**Kick-off memo: folding bicycle multi-tool with chain breaker**

Riders need to fix a loose bolt, a badly set derailleur or a broken chain at the roadside, with something that lives in a jersey pocket or saddle bag. We want one folding tool that does it, mid-priced: cost matters, but a soft key or a wobbly handle would sink it. Plan for 200,000 a year.

**Functions**
- Hex 2, 2.5, 3, 4, 5, 6 and 8 mm; slotted (0.8 mm blade); cross PH2; T25; chain breaker.
- Tips to ISO 2936, ISO 2380, ISO 8764 and ISO 10664.
- Chains to ISO 9633, 6 to 11 speed: pitch 12.7, rollers 7.75, pins 3.6, inner width 2.2 to 2.4, outer width 5.3 to 7.4 mm including pin ends.

**Targets**
- Folded: within 90 x 55 x 35 mm.
- Mass: 180 g or less.
- Reach, pointing straight out of the handle: 45 mm clear for the 3 and 5 mm hex, slotted, cross and T25; 25 mm for the other hex sizes.
- Every tool usable both straight out and at right angles to the handle, and staying where it is set.
- Torque: 12 N m on hex bolts from 4 mm up, 6 N m on T25, 0.5 N m on slotted and cross adjusting screws. Smaller hex sizes to their standard's proof torque.
- Chain breaker: 3 kN on the pin from no more than 100 N by hand.
- Nothing to lose at the roadside: every function travels attached to the tool.
- Environment: rain, mud, sweat, winter salt, years of vibration. No visible rust in normal use.

**Resources**
We are a hand-tool maker with our own forming, machining, heat treatment and assembly. Regular suppliers cover castings, forgings, pressings, mouldings, plating, painting, springs and standard hardware.

---

**What the loads ask for**

Two jobs set the strength. The first is 12 N m on a bolt, with the tool square to the handle and the handle used as a crank. On a 60 mm crank that is 12 / 0.06 = 200 N at the hand. The second is 3 kN on a chain pin. Everything else is packing: eleven functions in a pocket.

**Two rows of tools**

All tools on one pivot would be simplest. But the ten shanks add up to 42.6 mm. With 11 washers of 1 mm and two 3 mm plates, that is nearly 60 mm, over the 55 allowed. So I use two parallel pivots, five tools on each, between two plates.

Pivots 60 mm apart give a folded length of about 80 mm over the eyes. A 70 mm span would save only 30 N at the hand and use up the whole 90 mm.

Loose bits in a holder would be lighter, but they get lost. Each tool is therefore a piece of wire curled into an eye, with no joint between eye and shank. On all but the 6 mm key, the wire wraps 218 degrees round a 7 mm bore, and a straight tail closes the eye to a gap of about 1.6 mm, which the 6.8 mm sleeve cannot pass.

The 2, 2.5 and 4 mm keys reach 43 mm from their pivot, and the 6 mm key 46. The 3 and 5 mm keys, the flat driver and the T25 reach 61, and the cross driver 59. The long ones fold over the short ones.

**Plates that work as a crank**

The hand pushes sideways, so both plates bend in an S between the pivots, 100 N each. If the pivots hold their ends square, the moment at the edge of a screw head, 25 mm from the middle, is 2.5 N m. On about 19 mm³ that is 130 MPa. The 3 N m at the pivot is taken between the rims of head and washer, 11.25 mm apart, as 267 N. Beside the hole that leaves 267 N x 6.5 mm, about 1.7 N m, on 10.5 mm³, or roughly 160 MPa. Aluminium 6061-T6 yields at about 240.

Steel plates would be stronger but weigh nearly three times as much. Drop forging suits the volume and lets the thickness vary: 3 mm at the ends and 6 mm in the middle. The 2.75 mm heads thus stay 0.25 mm below the middle. Forging asks for 3 degrees of draft and round edges. The plates are black anodised.

**Pivots that stay stiff**

Eyes turning on a thread would wear, so each stack rides on a smooth sleeve of boron steel 23MnB4, cold headed, tapped and hardened. An M5 x 10 button-head screw closes it. The sleeve ends 1.2 mm short of the screw's head, so the screw squeezes the stack and never seats on the sleeve.

A rigid stack would lose its grip after a few hundredths of wear. Two disc springs per pivot, each pressed from 0.9 to 0.6 mm, keep about 260 N on it. Friction on both faces of an eye is then 2 x 260 N x 0.12 x 5.6 mm, about 0.35 N m. The breaker, the heaviest thing to hold, weighs some 50 g and needs under 0.02 N m.

Both stacks are packed to 34 mm, because they space the plates. On the left, about half of the packing sits beside the 6 mm key, where the stored adapter is wider than the key.

**Keys and driver tips**

The tools are 42CrMo4, curled soft, then hardened and nickel-chrome plated. Plating would push a nominal hexagon over size, so hexagons and T25 lobes are made 0.03 mm under the largest size, with a 0.025 mm band. The plain keys need no machining. The flat, cross and T25 tips are milled on curled round wire.

**Eight millimetres without a seventh key**

An 8 mm key would need over 9 mm of depth in its eye and a place in the stack. Instead, a cold-forged adapter with an 8 mm hexagon fits over the 6 mm key. That key is a hairpin, and its short second leg stores the adapter. A spring ring inside the adapter drops into a ramped notch and draws it home.

**A breaker that closes its own force**

The push screw swings on a pivot like any tool and carries a threaded body. The 3 kN runs from the thread through the body's back to its end wall, so the pivot sees only torque. M6 x 1 at a friction of 0.15 needs 3,000 N x (0.16 + 0.46 + 0.17) mm = 2.4 N m; I take 2.5. At the frame's 60 mm that is 42 N.

The other hand must hold the body. A fixed arm reaching 59 mm from the screw would break the 55 mm width. So the body has a short arm that folds away between the plates, and a 5 mm rod hinged in it as a lever.

The push stretches and bends the back. The force acts 7.4 mm from the section's centre, giving 22 N m on 48 mm³, which with the direct pull is about 515 MPa. Without the spine along the back it would be about 755. The corner at the boss, rounded to 1.5 mm, sees more: I estimate 870, against a yield near 1,350 for hardened 42CrMo4. The body's ribs, slot and toe suit lost-wax casting, with the thread and pin hole cut afterwards.

The tip is 3.3 mm across, under the 3.6 mm pin. It is 8 mm long, so the thread stays clear of a 7.4 mm chain while the pin goes through. Two prongs locate one roller, 2.4 mm from the end wall.

**Bought parts**

Two ISO 7380 screws, 22 washers and two half-thickness shims to DIN 988, four disc springs to DIN 2093, and one ISO 8752 spring pin for the lever.

**Putting it together**

1. Pin the lever into the body, and squeeze the ring into the adapter.
2. Stand the far plate in a fixture, put the left sleeve through and stack its tools.
3. Swing the push screw out and run the body on.
4. Build the right stack the same way.
5. Lay the near plate on and drive both screws, with thread locker, to the right swinging friction.
6. Push the adapter on.

**Check against the brief**

- Eleven functions, all carried on the tool: met folded, missed in use: the 8 mm adapter is loose in the hand while it is moved from one leg to the other, and while the 6 mm key needs its full reach. A thin wire must tether it to the 6 mm key. The adapter travels 46 - 11 = 35 mm to pass the key's tip. The wire's length and its fixing at both ends are still to be worked out, and whether its slack stays out of the folding tools is to be tested. The breaker's body can also be wound right off its screw: it needs a stop, placed so that the tip can still draw back far enough to let a chain onto either of the body's ribs.
- Folded size: met, 80 x 46 x 29 mm.
- Mass: missed. It comes to about 210 g against 180. Half of that is the curled tools; the plates are only about 13 g, so thinning them would not cure it. Will the buyer take that, or drop 30 g of tools?
- Reach: met, by the 6 mm key only with the adapter pulled off. The cross driver clears the handle's end by about 50 mm, the short keys by about 33. The adapter stored beside the 6 mm key leaves it 14.5 mm clear. With the adapter off, 46 - 20 = 26 mm stands clear of the short leg, with 1 mm to spare for scatter in the bends. At the 43 mm of the other short keys it would be only 23.
- Straight out and square: met; the smallest swing is about 236 degrees.
- Staying where set: to be tested. The washers are not keyed, so a tool may drag its neighbour a little.
- 12 N m: the plates pass by calculation if the pivots hold their ends square. That, the eyes, which the torque tries to tilt, and the adapter are to be tested. The 267 N at a pivot is over the 260 N of its disc springs, which go flat, 0.2 mm in all, before it holds: how far the handle wobbles must be worked out before release. The 4 mm key isn't shown to pass: torsion alone puts 12,000 / (0.188 x 4³), nearly 1,000 MPa, on it, against about 780 in shear for steel yielding at 1,350. Its plastic reserve must be worked out with 200 N bending it over 43 mm; if that falls short, it needs harder steel. The handle is not for a crank bolt at 35 N m, although the 8 mm hexagon fits one. That would put 160 x 35 / 12 = 467 MPa on the plates and fold them under the hand, so both plates are still to be laser-marked "MAX 12 N m" in the anodising, in 3 mm letters along the flat of the middle.
- T25, slotted, cross and small-key torques: to be tested.
- Tip standards: sizes met for the hexagons, the T25 lobes, the cross's point and the flat blade. The wire alone would leave the 0.8 mm blade about 5 mm wide, so its edges are milled to the 4 mm of ISO 2380 over the last 6 mm. Keys end about 0.01 to 0.035 mm under nominal, provided the wire is gauged on receipt. Hardness is to be tested.
- 3 kN from 100 N: 42 N by calculation; to be tested.
- Chain range: to be tested. A 5.3 mm link with flush pins reaches the end wall with 0.15 mm left at the rib. A 7.4 mm link does so only if its pin ends stand 0.1 mm proud, into the wall's groove.
- Rust: to be tested, but the lever's pin, only blackened, will rust in salt: it must become stainless.
- Mud and vibration: to be tested.
- Cost: not costed. The volume suits the chosen processes.

Two compromises remain. Long tools must be lifted to free the short keys. On the 6 mm key's working end the adapter is held only by the ring's friction, an estimated 3 to 4 N, so a straight pull takes it off.

The model below lacks the adapter's wire, the body's stop, the plates' marks and the stainless lever pin. It must not be released without them, nor before the buyer has answered on the mass.

design.py (build123d, millimetres) builds the pieces and their assembly, and ends with product, the parts list, where each made piece names the folder of its shop programs. Its other words: bodies: what moves as one, the first standing still; joins: how the copies of a body hold; joints: a tree, each at 0 in the pose drawn; after: joints that move first; holds_by: the pair that keeps a setting, or hand, or load; lifted: off the floor for this move; flexible: thin and springy; stops: copies that meet at the end of a range; order: each copy with the way it comes from, and how far; show: about six seconds of the product at work; stands: false if it is held, hung or bolted down; comes_out: pulls right out; in_place: wound, tied or threaded where it sits; yearly: how many are made in a year; spec: the ratings, loads, sizes and flows of such a product.

FILE: design.py
"""Folding bicycle multi-tool: nine curled tools and a chain breaker on two friction pivots."""

from math import cos, radians, sin, sqrt, tan

from build123d import *


# Side plates: together they are the handle, for 12 N m
SPAN, GAP, HEIGHT = 60, 34, 13.3  # between the pivots, between the plates, pivots above the floor
END_R, END_T, WAIST_H, WAIST_T = 7, 3, 6.4, 6
WAIST_X, FLARE, WAIST_R, FLARE_R = 15, 20, 12, 16
RAMP_X, SEAT_X, RAMP_R = 16.5, 23, 4
DRAFT, EDGE_R = 3, 1

# Pivots: an ISO 7380 M5 screw draws each stack together on a smooth sleeve with a like head
SCREW_D, SCREW_PITCH, SCREW_L = 5, 0.8, 10  # length
HEAD_D, HEAD_H, HEAD_RIM, HEAD_TOP, DOME_R, SOCKET_AF, SOCKET_L = 9.5, 2.75, 0.4, 3.8, 5, 3, 2.1
SLEEVE_D, SLEEVE_L = 6.8, GAP + 2 * END_T - 1.2  # ends short of the screw's head, also on a thin stack
SLEEVE_TAP, SLEEVE_DRILL = 11, 13
RELIEF_D, RELIEF_L = 5.2, 1.2  # the sleeve's mouth clears the run-out of the screw's thread
WASHER_D, WASHER_T, SHIM_T = 13, 1, 0.5  # DIN 988 shim rings, wide enough for the crowns of the round eyes
DISC_D, DISC_BORE, DISC_T, DISC_H = 14, 7.2, 0.5, 0.6  # DIN 2093 B14, 0.9 high when free, drawn as fitted: a pair keeps 260 N on its stack

# Tools: wire curled into an eye. Hexagons to ISO 2936
PLATING, FLATS_BAND = 0.03, 0.025  # hexagons and lobes are made so much under the standard's largest size, within this band, and plated up to it
EYE_D = 7  # also the holes of plates and washers
WRAP, TAIL, END_BREAK = 218, 7.5, 0.3
SHORT_REACH, LONG_REACH, CROSS_REACH = 43, 61, 59
KEYS = {2: SHORT_REACH, 2.5: SHORT_REACH, 3: LONG_REACH, 4: SHORT_REACH, 5: LONG_REACH}
KEY_ROUND = 0.08  # the round of a key's ends, as a share of the size across flats
DRIVER_D, STAR_D = 5.1, 4.6
BLADE_T, BLADE_R = 0.8, 20  # for ISO 2380 slots: the hollow faces are parallel at the tip
BLADE_W, BLADE_L = 4 - PLATING, 6  # the standard's width for that thickness, milled over this length
CROSS_TIP, CROSS_CONE = 2.3, 26.5  # ISO 8764 PH2: wings 0.64 and core 1.53 at the tip, flutes rising at 5.7 degrees
FLUTE_VEE, FLUTE_R, FLUTE_PAST = 0.33, 50, 3.5  # the vee's apex runs on an arc that is deepest past the tip
GUSSET_R = 0.75  # a round root for the standard's blunt one
STAR_A, STAR_B, STAR_LOBE, STAR_L, RUNOUT_L = 4.43 - PLATING, 3.18 - PLATING, 0.32, 6, 3  # ISO 10664 T25

# The 6 mm key is a hairpin: its short leg stores the 8 mm adapter, which is used on the long leg
BIG_AF, BIG_REACH, BIG_END, CRANK, CRANK_L = 6, 46, 5.4, 30, 3.3  # the long leg stands 26 clear of the short one
ADAPTER_AT, ADAPTER_AF, ADAPTER_D, ADAPTER_L, ADAPTER_BREAK = 11, 8 - PLATING, 9.8, 20.5, 0.5
BARREL_L, SHOULDER_L, HEX_CORNERS = 12.3, 1.2, 9.09 - PLATING
BORE_AF, BORE_L = 6.15, 9  # takes the 6 mm key
RING_WIRE, RING_ARC, RING_FREE, RING_POSE = 0.6, 320, 12, 110  # bent tighter than it sits in the key's notch
MOUTH_D, GROOVE_AT, GROOVE_D, GROOVE_W = 7.2, 1.5, 8.3, 0.7  # the ring goes in through the round mouth
NOTCH_AT, NOTCH_D, NOTCH_RAMP, NOTCH_ARC = 7.9, 6.1, 14, 290  # in five corners of the short leg: on its ramp the ring draws the adapter home

# Chain breaker for 6 to 11 speed chain to ISO 9633. The body's x runs along the screw from the boss, its y up the arm
PUSH_WIRE, PUSH_D, PUSH_PITCH = 5.3, 6, 1  # M6-6g, rolled on wire of its pitch diameter
PUSH_REACH, PUSH_THREAD, TIP_D, TIP_L, TIP_BREAK = 42, 24, 3.3, 8, 0.2
BODY_AT, BODY_L, BODY_T, BACK_Y, NOSE_X, CROWN_Y, CROWN_R = 12.5, 30.4, 10.5, 9, 29, 5, 20
ARM_X, ARM_Y, CROOK_R, CORNER_R, BODY_R = 21.5, 27, 6, 1.5, 0.8
SPINE_X, SPINE_Y, SPINE_TAPER = 2, 10.4, 40  # deepens the back, which the push bends
TOE_X, TOE_Y, TOE_Z, TOE_T = 5, 8, 2.6, 1.6  # lies under the near plate: it stops the folded breaker, and keeps its arm from dropping
BOSS_L, BOSS_SINK, WALL_X = 10, 6.6, 25.1
BOSS_ROOT = 1.5  # a fuller root where the back is bent most
WALL_GAP, RIB_T = 2.4, 1.2
EASE_X, EASE_T = 15.5, 1.9  # the rib that eases stiff links goes between plates 2.18 apart
RIB_Y, RIB_R, ROOT_R, SIDE_Y = 0.8, 0.5, 0.5, 6
FLOOR_Y, SEAT_D, EXIT_W = 4.6, 8, 4.2  # under the link, round its roller, for its pin
PIN_X, PIN_Y, PIN_SINK = 24.2, 24.2, 3.1
PIN_D, PIN_FREE, PIN_L, PIN_WALL, PIN_SLIT, PIN_LEAD = 2.5, 2.8, 10, 0.5, 1, 0.5  # ISO 8752 spring pin, drawn free: it grips cheeks and lever
LEVER_D, LEVER_SET, SET_AT, SET_R = 5, 9, 5, 15  # the rod is set down, so that its end passes under the pivot
SLOT_W, SLOT_R, SLOT_ROOM, LEVER_HEEL, LEVER_BREAK = 5.2, 0.5, 3.8, 3, 0.5  # the cheeks lie close, and take the lever's moment off its pin
LEDGE_X = 20.5  # the shut lever lies on this ledge, parallel to the screw and clear of the adapter
LEVER_L, HOOK_R, HOOK, HOOK_L = 23, 6, 45, 2

# Both stacks fill the gap, from the near plate on: piece, plated thickness, angle of its shank from +x
W, S, D = ("Washer", WASHER_T, 0), ("Shim", SHIM_T, 0), ("Disc spring", DISC_H, 0)
STACKS = {
    -SPAN / 2: [W, D, D, W, ("Push screw", PUSH_WIRE, 1), S, ("Hex key 4", 4, 187), W, ("Hex key 2", 2, 170), W, S, W,
                ("Hex key 6", BIG_AF, 124), W, W, W, W, ("Hex key 2.5", 2.5, 165), W, W, W],
    SPAN / 2: [W, D, D, W, ("Flat driver", DRIVER_D, 14.5), W, W, ("Hex key 5", 5, 41), W, W, ("Hex key 3", 3, 69), W, W,
               ("Star driver", STAR_D, 99), W, ("Cross driver", DRIVER_D, 134), W],
}


def corners(af):
    return af / cos(radians(30))


def key_depth(af):
    """Across the corners of a key before it is plated."""
    return corners(af - PLATING)


def curl_r(depth):
    """Centre-line radius of the eye in wire of that depth."""
    return (EYE_D + depth) / 2


BIG_R = curl_r(key_depth(BIG_AF))
LEG_Y = BIG_R * (2 * cos(radians(CRANK)) - 1) - CRANK_L * sin(radians(CRANK))
LEG_L = ADAPTER_AT + BORE_L - 2 * BIG_R * sin(radians(CRANK)) - CRANK_L * cos(radians(CRANK))
RING_OUT = NOTCH_D / 2 + (NOTCH_AT - BORE_L + GROOVE_AT) * tan(radians(NOTCH_RAMP)) + RING_WIRE / 2 / cos(radians(NOTCH_RAMP))
RING_R = ((key_depth(BIG_AF) + RING_WIRE) / 2 + RING_OUT) / 2  # it spans the notch's ramp and the plain inner corner
CONE_L = (DRIVER_D - CROSS_TIP) / 2 / tan(radians(CROSS_CONE))
MOUTH_L = GROOVE_AT + GROOVE_W / 2
AXIS_Y = -curl_r(PUSH_WIRE)
THREAD_BREAK = (PUSH_D - PUSH_WIRE) / 2 + END_BREAK


def eye_path(depth, reach):
    """The shank lies along +x below the pivot, and the tail curls back over it."""
    r = curl_r(depth)
    with BuildLine() as path:
        shank = Line((reach, -r), (0, -r))
        curl = JernArc(shank @ 1, shank % 1, r, -WRAP)
        PolarLine(curl @ 1, TAIL, direction=curl % 1)
    return path.wire()


def tip_plane(depth, reach):
    return Plane((reach, -curl_r(depth), 0), x_dir=(0, 1, 0), z_dir=(1, 0, 0))


def end_edges(part, point):
    return part.faces().sort_by_distance(point)[0].edges()


def rim(faces):
    return [e for e in faces.edges() if sum(e in f.edges() for f in faces) == 1]


def tip_cone(tip, end_d, angle):
    """What is turned off a tip to leave an end face of end_d and a cone of that half angle."""
    with BuildPart() as waste:
        with BuildSketch(Plane.XZ):
            Polygon((end_d / 2, 0), (end_d / 2 + 2, -2 / tan(radians(angle))), (end_d / 2 + 2, 0), align=None)
        revolve(axis=Axis.Z)
    return tip * waste.part


def round_wire(d, reach):
    path = eye_path(d, reach)
    with BuildPart() as wire:
        with BuildSketch(tip_plane(d, reach)):
            Circle(d / 2)
        sweep(path=path)
        chamfer(end_edges(wire, path @ 1), END_BREAK)
    return wire.part


def make_side_plate():
    flare_x = WAIST_X + (END_R - WAIST_H / 2) / tan(radians(FLARE))
    with BuildPart() as plate:
        with BuildSketch():
            with BuildLine():
                FilletPolyline((0, -WAIST_H / 2), (WAIST_X, -WAIST_H / 2), (flare_x, -END_R), (SPAN / 2, -END_R), radius=(WAIST_R, FLARE_R))
                CenterArc((SPAN / 2, 0), END_R, -90, 90)
                mirror(about=Plane.XZ)
                mirror(about=Plane.YZ)
            make_face()
        extrude(amount=WAIST_T + 1, taper=DRAFT)
        with BuildSketch(Plane.XZ) as outside:  # the middle ramps down to the screws' seats
            Polygon((SPAN, END_T), (SPAN, 2 * WAIST_T), (0, 2 * WAIST_T), (0, WAIST_T), (RAMP_X, WAIST_T), (SEAT_X, END_T), align=None)
            fillet(outside.vertices().filter_by_position(Axis.X, RAMP_X, SEAT_X), RAMP_R)
            mirror(about=Plane.YZ)
        extrude(amount=2 * END_R, both=True, mode=Mode.SUBTRACT)
        fillet(rim(plate.faces().filter_by(lambda f: abs(f.normal_at().Z) > 0.5)), EDGE_R)
        with GridLocations(SPAN, 0, 2, 1):
            Hole(EYE_D / 2)
    return plate.part


def button_profile(d, length):
    with BuildLine() as profile:
        shank = Polyline((0, -length), (d / 2 - END_BREAK, -length), (d / 2, END_BREAK - length), (d / 2, 0), (HEAD_D / 2, 0), (HEAD_D / 2, HEAD_RIM))
        dome = RadiusArc(shank @ 1, (HEAD_TOP / 2, HEAD_H), -DOME_R)
        Line(dome @ 1, (0, HEAD_H))
    return profile.wire()


def button_head(d, length):
    with BuildPart() as screw:
        with BuildSketch(Plane.XZ):
            with BuildLine():
                add(button_profile(d, length))
                Line((0, HEAD_H), (0, -length))
            make_face()
        revolve(axis=Axis.Z)
        with BuildSketch(Plane.XY.offset(HEAD_H)):
            RegularPolygon(corners(SOCKET_AF) / 2, 6)
        extrude(amount=-SOCKET_L, mode=Mode.SUBTRACT)
    return screw.part


def make_pivot_sleeve():
    with BuildPart() as sleeve:
        add(button_head(SLEEVE_D, SLEEVE_L))
        with Locations(-Plane.XY.offset(-SLEEVE_L)):
            CounterBoreHole((SCREW_D - SCREW_PITCH) / 2, SCREW_D / 2, SLEEVE_TAP, SLEEVE_DRILL)
            Hole(RELIEF_D / 2, RELIEF_L)
    return sleeve.part


def make_washer(thickness):
    with BuildPart() as washer:
        with BuildSketch():
            Circle(WASHER_D / 2)
            Circle(EYE_D / 2, mode=Mode.SUBTRACT)
        extrude(amount=thickness / 2, both=True)
    return washer.part


def make_disc_spring():
    low = -DISC_H / 2
    with BuildPart() as disc:
        with BuildSketch(Plane.XZ):
            Polygon((DISC_D / 2, low), (DISC_D / 2, low + DISC_T), (DISC_BORE / 2, -low), (DISC_BORE / 2, -low - DISC_T), align=None)
        revolve(axis=Axis.Z)
    return disc.part


def make_hex_key(af):
    path, tip = eye_path(key_depth(af), KEYS[af]), tip_plane(key_depth(af), KEYS[af])
    with BuildPart() as key:
        with BuildSketch(tip):
            RegularPolygon(key_depth(af) / 2, 6)
        sweep(path=path)
        fillet(end_edges(key, path @ 0) + end_edges(key, path @ 1), KEY_ROUND * af)
    return key.part


def make_hex_key_6():
    tip = tip_plane(key_depth(BIG_AF), BIG_REACH)
    with BuildPart() as notch:
        with BuildSketch(Plane.XZ.rotated((0, 0, -NOTCH_ARC / 2))), Locations((NOTCH_D / 2, -NOTCH_AT)):
            Polygon((0, 0), (1, 0), (1, 1 / tan(radians(NOTCH_RAMP))), align=None)
        revolve(axis=Axis.Z, revolution_arc=NOTCH_ARC)
    with BuildPart() as key:
        with BuildLine():
            shank = Line(tip.origin, (0, -BIG_R))
            curl = JernArc(shank @ 1, shank % 1, BIG_R, -180 - CRANK)
            crank = PolarLine(curl @ 1, CRANK_L, -CRANK)
            back = JernArc(crank @ 1, crank % 1, BIG_R, CRANK)
            leg = PolarLine(back @ 1, LEG_L, 0)
        with BuildSketch(tip):
            RegularPolygon(key_depth(BIG_AF) / 2, 6)
        sweep()
        stub = Plane(leg @ 1, x_dir=(0, 1, 0), z_dir=leg % 1)
        add([tip_cone(tip, BIG_END, 45), tip_cone(stub, BIG_END, 45), stub * notch.part], mode=Mode.SUBTRACT)
    return key.part


def adapter_profile():
    """From the mouth round the barrel and its rounded shoulder to the hexagon's chamfered end."""
    r, corner, end = ADAPTER_D / 2, HEX_CORNERS / 2, (ADAPTER_AF - ADAPTER_BREAK) / 2
    with BuildLine() as profile:
        barrel = Polyline((0, MOUTH_L), (MOUTH_D / 2, MOUTH_L), (MOUTH_D / 2, 0), (r - END_BREAK, 0), (r, END_BREAK), (r, BARREL_L - SHOULDER_L))
        shoulder = TangentArc(barrel @ 1, (corner, BARREL_L), tangent=(0, 1))
        Polyline(shoulder @ 1, (corner, ADAPTER_L - corner + end), (end, ADAPTER_L), (0, ADAPTER_L))
    return profile.wire()


def make_adapter():
    with BuildPart() as adapter:
        with BuildSketch(Plane.XZ):
            with BuildLine():
                add(adapter_profile())
                Line((0, ADAPTER_L), (0, MOUTH_L))
            make_face()
        revolve(axis=Axis.Z)
        with BuildSketch(Plane.XY.offset(BARREL_L)):  # the flats end on level ledges
            Circle(ADAPTER_D)
            RegularPolygon(corners(ADAPTER_AF) / 2, 6, mode=Mode.SUBTRACT)
        extrude(amount=ADAPTER_L, mode=Mode.SUBTRACT)
        with BuildSketch():
            RegularPolygon(corners(BORE_AF) / 2, 6)
        extrude(amount=BORE_L, mode=Mode.SUBTRACT)
        with Locations((0, 0, GROOVE_AT)):
            Cylinder(GROOVE_D / 2, GROOVE_W, mode=Mode.SUBTRACT)
    return adapter.part


def make_spring_ring():
    with BuildPart() as ring:
        with BuildSketch(Plane.XZ), Locations((RING_R, 0)):
            Circle(RING_WIRE / 2)
        revolve(axis=Axis.Z, revolution_arc=RING_ARC)
    return ring.part


def make_flat_driver():
    tip = tip_plane(DRIVER_D, LONG_REACH)
    with BuildPart() as driver:
        add(round_wire(DRIVER_D, LONG_REACH))
        with BuildSketch(Plane(tip.origin)), GridLocations(0, BLADE_T + 2 * BLADE_R, 1, 2):
            Circle(BLADE_R)
        extrude(amount=DRIVER_D, both=True, mode=Mode.SUBTRACT)
        with BuildSketch(tip):  # the wire is wider than the blade
            Circle(DRIVER_D)
            Rectangle(2 * DRIVER_D, BLADE_W, mode=Mode.SUBTRACT)
        extrude(amount=-BLADE_L, mode=Mode.SUBTRACT)
    return driver.part


def make_cross_driver():
    tip = tip_plane(DRIVER_D, CROSS_REACH)
    with BuildPart() as flute:
        with BuildSketch(Plane.XY.offset(FLUTE_PAST)) as vee:
            Polygon((FLUTE_VEE, 0), (FLUTE_VEE + DRIVER_D, -DRIVER_D), (FLUTE_VEE + DRIVER_D, DRIVER_D), align=None)
            fillet(vee.vertices().sort_by(Axis.X)[0], GUSSET_R)
        revolve(axis=Axis((FLUTE_VEE + FLUTE_R, 0, FLUTE_PAST), (0, -1, 0)), revolution_arc=20)
    with BuildPart() as driver:
        add(round_wire(DRIVER_D, CROSS_REACH))
        add(tip_cone(tip, CROSS_TIP, CROSS_CONE), mode=Mode.SUBTRACT)
        with Locations(tip), PolarLocations(0, 4, 45):
            add(flute.part, mode=Mode.SUBTRACT)
    return driver.part


def star_arcs():
    """Both ends of the lobe on +x, the start of the next lobe, and the radius of the flute between them."""
    a, b = STAR_A / 2 - STAR_LOBE, STAR_B / 2
    flute_r = (a * a + b * b - sqrt(3) * a * b - STAR_LOBE**2) / (2 * STAR_LOBE - 2 * b + sqrt(3) * a)
    lobe, flute = Vector(a, 0), Vector(b + flute_r, 0).rotate(Axis.Z, 30)
    end = lobe + (flute - lobe).normalized() * STAR_LOBE
    start = Vector(end.X, -end.Y)
    return start, end, start.rotate(Axis.Z, 60), flute_r


def make_star_driver():
    tip, (*ends, flute_r) = tip_plane(STAR_D, LONG_REACH).rotated((90, 0, 0)), star_arcs()
    slope = Vector((STAR_D - STAR_B) / 2, 0, -RUNOUT_L)
    with BuildSketch() as star:
        with BuildLine():
            for turn in range(0, 360, 60):
                start, end, onward = (p.rotate(Axis.Z, turn) for p in ends)
                RadiusArc(start, end, -STAR_LOBE)
                RadiusArc(end, onward, flute_r)
        make_face()
    with BuildPart() as runout:
        with BuildSketch(Plane.XY.offset(-STAR_L)), Locations((STAR_B / 2 + flute_r, 0)):
            Circle(flute_r)
        extrude(amount=1.2 * slope.length, dir=slope)
    with BuildPart() as driver:
        add(round_wire(STAR_D, LONG_REACH))
        with BuildSketch(tip):
            Circle(STAR_D)
            add(star.sketch, mode=Mode.SUBTRACT)
        extrude(amount=-STAR_L, mode=Mode.SUBTRACT)
        with Locations(tip), PolarLocations(0, 6, 30):
            add(runout.part, mode=Mode.SUBTRACT)
    return driver.part


def make_push_screw():
    shoulder = tip_plane(PUSH_WIRE, PUSH_REACH - TIP_L)
    with BuildPart() as screw:
        add(round_wire(PUSH_WIRE, PUSH_REACH - TIP_L))
        with BuildSketch(shoulder):
            Circle(PUSH_D / 2)
        extrude(amount=-PUSH_THREAD)
        chamfer(end_edges(screw, shoulder.origin), THREAD_BREAK)
        with BuildSketch(shoulder):
            Circle(TIP_D / 2)
        extrude(amount=TIP_L)
        chamfer(screw.edges().sort_by(Axis.X)[-1], TIP_BREAK)
    return screw.part


def chain_rib(thickness):
    """Two round-nosed prongs that take one roller between them."""
    with BuildPart() as rib:
        with BuildSketch() as plan:
            with Locations((0, RIB_Y)):
                Rectangle(thickness, SIDE_Y - RIB_Y, align=(Align.CENTER, Align.MIN))
            fillet(plan.vertices().group_by(Axis.Y)[0], RIB_R)
        extrude(amount=BODY_T / 2, both=True)
        Cylinder(SEAT_D / 2, thickness, rotation=(0, 90, 0), mode=Mode.SUBTRACT)
    return rib.part

def make_breaker_body():
    half = BODY_T / 2
    with BuildPart() as slot:
        with BuildSketch():
            Circle(SLOT_ROOM)
            with Locations((SLOT_ROOM, 0)):  # the end wall stops the open lever
                Rectangle(BODY_T, BODY_T, align=(Align.MAX, Align.MIN))
            with Locations((0, -LEVER_D / 2)):  # the ledge stops the shut one
                Rectangle(BODY_T, LEVER_D, align=(Align.MAX, Align.MIN))
        extrude(amount=SLOT_W / 2, both=True)
        fillet(slot.faces().filter_by(Plane.XY).edges(), SLOT_R)
    with BuildPart() as body:
        with BuildSketch():
            with BuildLine():
                FilletPolyline((NOSE_X, -half), (BODY_L, CROWN_Y), (BODY_L, ARM_Y), (ARM_X, ARM_Y), (ARM_X, BACK_Y), (0, BACK_Y), (0, -half),
                               radius=(CROWN_R, CORNER_R, CORNER_R, CROOK_R, CORNER_R))
                Line((0, -half), (NOSE_X, -half))
            make_face()
        extrude(amount=half, both=True)
        with BuildSketch(Plane.YZ):  # boss and end wall are round about the screw
            SlotCenterPoint((ARM_Y, 0), (0, 0), BODY_T)
        extrude(amount=BODY_L, mode=Mode.INTERSECT)
        fillet(rim(body.faces().filter_by(lambda f: abs(f.normal_at().Z) > 0.5 or f.normal_at().Y < -0.5)), BODY_R)
        with BuildSketch(Plane.XZ.offset(-BACK_Y)), Locations((SPINE_X, 0)):  # the spine
            Rectangle(PIN_X - SPINE_X, BODY_T - 2 * BODY_R, align=(Align.MIN, Align.CENTER))
        extrude(amount=BACK_Y - SPINE_Y, taper=SPINE_TAPER)
        with BuildSketch(Plane.XZ.offset(-BACK_Y)), Locations((LEDGE_X, 0)):  # the ledge runs up the arm
            RectangleRounded(PIN_X - LEDGE_X, LEVER_D - 2 * SLOT_R, SLOT_R, align=(Align.MIN, Align.CENTER))
        extrude(amount=BACK_Y - PIN_Y)
        with BuildSketch(Plane.YZ.offset(TOE_X)) as toe:
            Polygon((0, TOE_Z), (-TOE_Y, TOE_Z), (-TOE_Y, TOE_Z - TOE_T), (0, -half), align=None)
            fillet(toe.vertices().group_by(Axis.X)[0], RIB_R)
        extrude(amount=BOSS_L - TOE_X)
        with BuildSketch(Plane.YZ.offset(BOSS_L)):  # the chain's channel
            Polygon((-BODY_T, 0), (FLOOR_Y, 0), (FLOOR_Y, half - SIDE_Y + FLOOR_Y), (SIDE_Y, half), (-BODY_T, half), align=None)
            mirror(about=Plane.XZ)
        extrude(amount=WALL_X - BOSS_L, mode=Mode.SUBTRACT)
        for x, thickness in ((EASE_X, EASE_T), (WALL_X - WALL_GAP - RIB_T / 2, RIB_T)):
            add(chain_rib(thickness).moved(Pos(x, 0)))
        for radius, start, end in ((BOSS_ROOT, 0, BOSS_L), (ROOT_R, EASE_X - EASE_T, WALL_X)):
            floor = body.faces().filter_by_position(Axis.Y, FLOOR_Y - 0.1, SIDE_Y).filter_by(lambda f: f.normal_at().Y < -0.5)
            fillet(floor.edges().filter_by(Plane.YZ).filter_by_position(Axis.X, start, end + 0.1), radius)
        with BuildSketch(Plane.YZ.offset(WALL_X)):  # the chain's pin leaves through the end wall
            SlotCenterPoint((-BODY_T, 0), (0, 0), EXIT_W)
        extrude(amount=BODY_L, mode=Mode.SUBTRACT)
        with Locations((PIN_X, PIN_Y)):
            add(slot.part, mode=Mode.SUBTRACT)
        with Locations((PIN_X, PIN_Y, half)):
            CounterSinkHole(PIN_D / 2, PIN_SINK / 2, counter_sink_angle=90)
        with Locations(-Plane.YZ):
            CounterSinkHole(PUSH_D / 2, BOSS_SINK / 2, BOSS_L, 90)
    return body.part

def make_lever():
    with BuildPart() as lever:
        with BuildLine(Plane.XZ) as path:
            root = Line((LEVER_HEEL, 0), (-SET_AT, 0))
            bow = JernArc(root @ 1, root % 1, SET_R, LEVER_SET)
            PolarLine(bow @ 1, LEVER_L, 180 + LEVER_SET)
        with BuildLine(Plane(path.wire() @ 1, x_dir=path.wire() % 1, y_dir=(0, -1, 0))) as hook:
            bend = JernArc((0, 0), (1, 0), HOOK_R, HOOK)
            PolarLine(bend @ 1, HOOK_L, HOOK)
        with BuildSketch(Plane.YZ.offset(LEVER_HEEL)):
            Circle(LEVER_D / 2)
        sweep()
        chamfer(end_edges(lever, path.wire() @ 0) + end_edges(lever, hook.wire() @ 1), LEVER_BREAK)
        Hole(PIN_D / 2)
    return lever.part


def make_lever_pin():
    with BuildPart() as pin:
        Cylinder(PIN_FREE / 2, PIN_L)
        chamfer(pin.edges().filter_by(GeomType.CIRCLE), PIN_LEAD, TIP_BREAK, reference=pin.faces().filter_by(GeomType.CYLINDER)[0])
        Hole(PIN_FREE / 2 - PIN_WALL)
        Box(PIN_D, PIN_SLIT, PIN_L, align=(Align.MIN, Align.CENTER, Align.CENTER), mode=Mode.SUBTRACT)
    return pin.part


def on_pivot(x, y):
    return Pos(x, y, HEIGHT) * Rot(90, 0, 0)


place, stacked = {}, {}
for x, stack in STACKS.items():
    y = -GAP / 2
    for name, thickness, angle in stack:
        count = sum(copy.startswith(f"{name}-") for copy in stacked)
        # The left keys fold over the top, and the disc springs lie rim to rim
        flip = 180 if x < 0 and "key" in name or name == "Disc spring" and count % 2 else 0
        place[name] = on_pivot(x, y + thickness / 2) * Rot(0, 0, angle) * Rot(flip, 0, 0)
        y += thickness
        stacked[f"{name}-{count + 1}"] = place[name]
place["Adapter"] = place["Hex key 6"] * Pos(ADAPTER_AT, LEG_Y) * Location(Plane.YZ)
place["Breaker body"] = place["Push screw"] * Pos(BODY_AT, AXIS_Y) * Rot(-90, 0, 0)
place["Lever"] = place["Breaker body"] * Pos(PIN_X, PIN_Y)

if __name__ == "__main__":
    plate, screw, sleeve = make_side_plate(), button_head(SCREW_D, SCREW_L), make_pivot_sleeve()
    washer, shim, disc = make_washer(WASHER_T), make_washer(SHIM_T), make_disc_spring()
    assembly = Compound(children=[
        on_pivot(0, -GAP / 2) * plate,  # Side plate-1
        on_pivot(0, GAP / 2) * Rot(180, 0, 0) * plate,  # Side plate-2
        *[on_pivot(x, -GAP / 2 - END_T) * screw for x in STACKS],  # Pivot screw
        *[on_pivot(x, GAP / 2 + END_T) * Rot(180, 0, 0) * sleeve for x in STACKS],  # Pivot sleeve
        *[at * washer for copy, at in stacked.items() if "Washer" in copy],  # Washer
        *[at * shim for copy, at in stacked.items() if "Shim" in copy],  # Shim
        *[at * disc for copy, at in stacked.items() if "Disc" in copy],  # Disc spring
        place["Hex key 2"] * make_hex_key(2),  # Hex key 2-1
        place["Hex key 2.5"] * make_hex_key(2.5),  # Hex key 2.5-1
        place["Hex key 3"] * make_hex_key(3),  # Hex key 3-1
        place["Hex key 4"] * make_hex_key(4),  # Hex key 4-1
        place["Hex key 5"] * make_hex_key(5),  # Hex key 5-1
        place["Hex key 6"] * make_hex_key_6(),  # Hex key 6-1
        place["Adapter"] * make_adapter(),  # Adapter-1
        place["Adapter"] * Pos(RING_OUT - RING_R, 0, GROOVE_AT) * Rot(0, 0, RING_POSE) * make_spring_ring(),  # Spring ring-1
        place["Flat driver"] * make_flat_driver(),  # Flat driver-1
        place["Star driver"] * make_star_driver(),  # Star driver-1
        place["Cross driver"] * make_cross_driver(),  # Cross driver-1
        place["Push screw"] * make_push_screw(),  # Push screw-1
        place["Breaker body"] * make_breaker_body(),  # Breaker body-1
        place["Lever"] * make_lever(),  # Lever-1
        place["Lever"] * make_lever_pin(),  # Lever pin-1
    ])

TOOL_STEEL = "alloy steel 42CrMo4"
TOOLS = [item[0] for stack in STACKS.values() for item in stack if item not in (W, S, D)]
MADE = {
    **{name: (TOOL_STEEL, "chrome") for name in TOOLS},
    "Side plate": ("aluminium 6061-T6", "black anodised"),
    "Pivot sleeve": ("bolt steel 23MnB4", "nickel"),
    "Adapter": (TOOL_STEEL, "nickel"),
    "Spring ring": ("stainless spring steel 301", "stainless steel"),
    "Breaker body": (TOOL_STEEL, "black paint"),
    "Lever": ("steel C45", "nickel"),
}
EXTRA = {
    "Spring ring": {"flexible": True},
    "Push screw": {"threads": [{"male": True, "d": PUSH_D, "pitch": PUSH_PITCH, "from": [PUSH_REACH - TIP_L, AXIS_Y, 0], "to": [PUSH_REACH - TIP_L - PUSH_THREAD, AXIS_Y, 0]}]},
    "Breaker body": {"threads": [{"male": False, "d": PUSH_D, "pitch": PUSH_PITCH, "from": [0, 0, 0], "to": [BOSS_L, 0, 0]}]},
}

# Each tool swings both ways from its pose until two copies meet; the others stand as drawn, or as in AFTER:
# (degrees, moving copy, copy that it meets)
BODY, LEVER = "Breaker body-1", "Lever-1"
SWINGS = {
    "Push screw": [(-236.5, LEVER, "Hex key 2.5-1"), (0, BODY, "Side plate-1")],
    "Hex key 4": [(-192, "Hex key 4-1", BODY), (104, "Hex key 4-1", BODY)],
    "Hex key 2": [(-175, "Hex key 2-1", BODY), (132.2, "Hex key 2-1", BODY)],
    "Hex key 6": [(-129, "Hex key 6-1", BODY), (163.1, "Adapter-1", LEVER)],
    "Hex key 2.5": [(-170, "Hex key 2.5-1", BODY), (67.5, "Hex key 2.5-1", LEVER)],
    "Flat driver": [(-139.5, "Flat driver-1", BODY), (162.4, "Flat driver-1", "Push screw-1")],
    "Hex key 5": [(-162.2, "Hex key 5-1", BODY), (135.5, "Hex key 5-1", "Hex key 4-1")],
    "Hex key 3": [(-197.5, "Hex key 3-1", BODY), (103.9, "Hex key 3-1", "Hex key 6-1")],
    "Star driver": [(-223.9, "Star driver-1", BODY), (73.4, "Star driver-1", "Hex key 6-1")],
    "Cross driver": [(-257.3, "Cross driver-1", BODY), (44.5, "Cross driver-1", "Hex key 2.5-1")],
}
LEVER_OPEN, LEVER_SHUT = -112, 0
PUSH_HOME, PUSH_OFF = -587, 360 * (PUSH_REACH - TIP_L - BODY_AT + 1) / PUSH_PITCH  # against the eye's tail, off the thread
KEYS_IN = {"Hex key 6": -128.5, "Hex key 4": -191.5, "Hex key 2": -174.5, "Hex key 2.5": -169}
DRIVERS_IN = {"Flat driver": 161, "Hex key 5": 135, "Hex key 3": 103.5, "Star driver": 73, "Cross driver": 43}
AFTER = {"Push screw": KEYS_IN, **dict.fromkeys(("Hex key 3", "Star driver"), {"Hex key 6": KEYS_IN["Hex key 6"]})}
beside = dict(zip(list(stacked)[1:], stacked))
BREAKER_OUT = {"Push screw": -60}
leg_way, push_way, pin_way = list(Plane(place["Adapter"]).z_dir), list(Plane(place["Push screw"]).x_dir), list(Plane(place["Lever"]).z_dir)


def stack_up(sleeve, x):
    """A sleeve goes through the far plate, and its stack is threaded on."""
    copies = [copy for copy in reversed(stacked) if stacked[copy].position.X == x]
    return [{"put": [copy], "from": [0, 1 if copy == sleeve else -1, 0], "travel": SLEEVE_L + 2} for copy in (sleeve, *copies)]


product = {
    "name": "Folding bicycle multi-tool with chain breaker",
    "yearly": 200000,
    "pieces": {
        **{name: {"folder": name.lower().replace(" ", "_").replace(".", "_"), "material": material, "finish": finish, **EXTRA.get(name, {})}
           for name, (material, finish) in MADE.items()},
        "Pivot screw": {"bought": f"ISO7380 M{SCREW_D}x{SCREW_L}", "finish": "nickel"},
        **{name: {"bought": f"shim ring DIN 988 {EYE_D} x {WASHER_D} x {thickness}", "material": "spring steel", "finish": "nickel"} for name, thickness, _ in (W, S)},
        "Disc spring": {"bought": f"disc spring DIN 2093 {DISC_D} x {DISC_BORE} x {DISC_T}", "material": "stainless spring steel 301", "finish": "stainless steel"},
        "Lever pin": {"bought": f"spring pin ISO 8752 {PIN_D} x {PIN_L}", "material": "spring steel", "finish": "blackened steel", "flexible": True},
    },
    "bodies": {"frame": ["Side plate-1"], **{name: [f"{name}-1"] for name in SWINGS},
               "adapter": ["Adapter-1", "Spring ring-1"], "breaker body": [BODY, "Lever pin-1"], "lever": [LEVER]},
    "joins": [["Lever pin-1", BODY, "press"],
              *[[f"Pivot screw-{k}", f"Pivot sleeve-{k}", "glue"] for k in (1, 2)]],  # medium thread locker, which a key undoes to set the friction
    "joints": [
        *[{"name": name, "type": "hinge", "on": "frame", "moves": name, "at": list(place[name].position), "axis": [0, -1, 0], "range": [low[0], high[0]],
           "after": AFTER.get(name, {}), "lifted": True, "holds_by": [beside[f"{name}-1"], f"{name}-1"]}
          for name, (low, high) in SWINGS.items()],
        # The adapter is pulled off the short leg and past the long one, onto which it is pushed for use: only the first place is listed
        {"name": "adapter", "type": "slide", "on": "Hex key 6", "moves": "adapter", "at": list(place["Adapter"].position), "axis": leg_way,
         "range": [0, BIG_REACH - ADAPTER_AT], "comes_out": True, "holds_by": ["Spring ring-1", "Hex key 6-1"]},
        {"name": "push", "type": "screw", "on": "Push screw", "moves": "breaker body", "at": list(place["Breaker body"].position), "axis": push_way,
         "pitch": PUSH_PITCH, "range": [PUSH_HOME, PUSH_OFF], "after": BREAKER_OUT | {"lever": LEVER_OPEN}, "comes_out": True, "lifted": True, "holds_by": [BODY, "Side plate-1"]},
        {"name": "lever", "type": "hinge", "on": "breaker body", "moves": "lever", "at": list(place["Lever"].position), "axis": pin_way,
         "range": [LEVER_OPEN, LEVER_SHUT], "after": BREAKER_OUT, "lifted": True, "holds_by": ["Lever pin-1", LEVER]},
    ],
    "stops": [*[{"joint": name, "at": at, "between": pair} for name, ends in SWINGS.items() for at, *pair in ends],
              {"joint": "adapter", "at": 0, "between": ["Adapter-1", "Hex key 6-1"]},
              {"joint": "push", "at": PUSH_HOME, "between": [BODY, "Push screw-1"]},
              {"joint": "lever", "at": LEVER_OPEN, "between": [LEVER, BODY]},
              {"joint": "lever", "at": LEVER_SHUT, "between": [LEVER, BODY]}],
    "order": [
        {"group": "breaker", "steps": [{"put": [BODY]}, {"put": [LEVER], "from": [0, 1, 0], "travel": 2 * LEVER_D},
                                       {"put": ["Lever pin-1"], "from": pin_way, "travel": PIN_L + 2}]},
        {"group": "adapter", "steps": [{"put": ["Adapter-1"]}, {"put": ["Spring ring-1"], "in_place": "opened"}]},  # squeezed, and opens in its groove
        {"put": ["Side plate-2"]},
        *stack_up("Pivot sleeve-1", -SPAN / 2),
        {"put": ["@breaker"], "from": push_way, "travel": BODY_L + 2},  # run on with its screw swung out
        *stack_up("Pivot sleeve-2", SPAN / 2),
        {"put": ["Side plate-1"], "from": [0, -1, 0], "travel": WAIST_T},
        {"put": ["Pivot screw-1", "Pivot screw-2"], "from": [0, -1, 0], "travel": SCREW_L + 2},
        {"put": ["@adapter"], "from": leg_way, "travel": BIG_REACH},
    ],
    "show": [
        {"move": KEYS_IN, "seconds": 1},
        {"move": DRIVERS_IN, "seconds": 1},
        {"move": {"Push screw": -150}, "seconds": 1},
        {"move": {"lever": LEVER_OPEN}, "seconds": 0.6},
        {"move": {"push": 1800}, "seconds": 1.5},
        {"move": {"push": 0}, "seconds": 1.5},
    ],
    "stands": False,
    "spec": {"grams": 180, "loads": [{"joint": "push", "newton_metres": 2.5}, {"joint": "lever", "newtons": 100}]},  # the torque puts 3 kN on the chain's pin
}
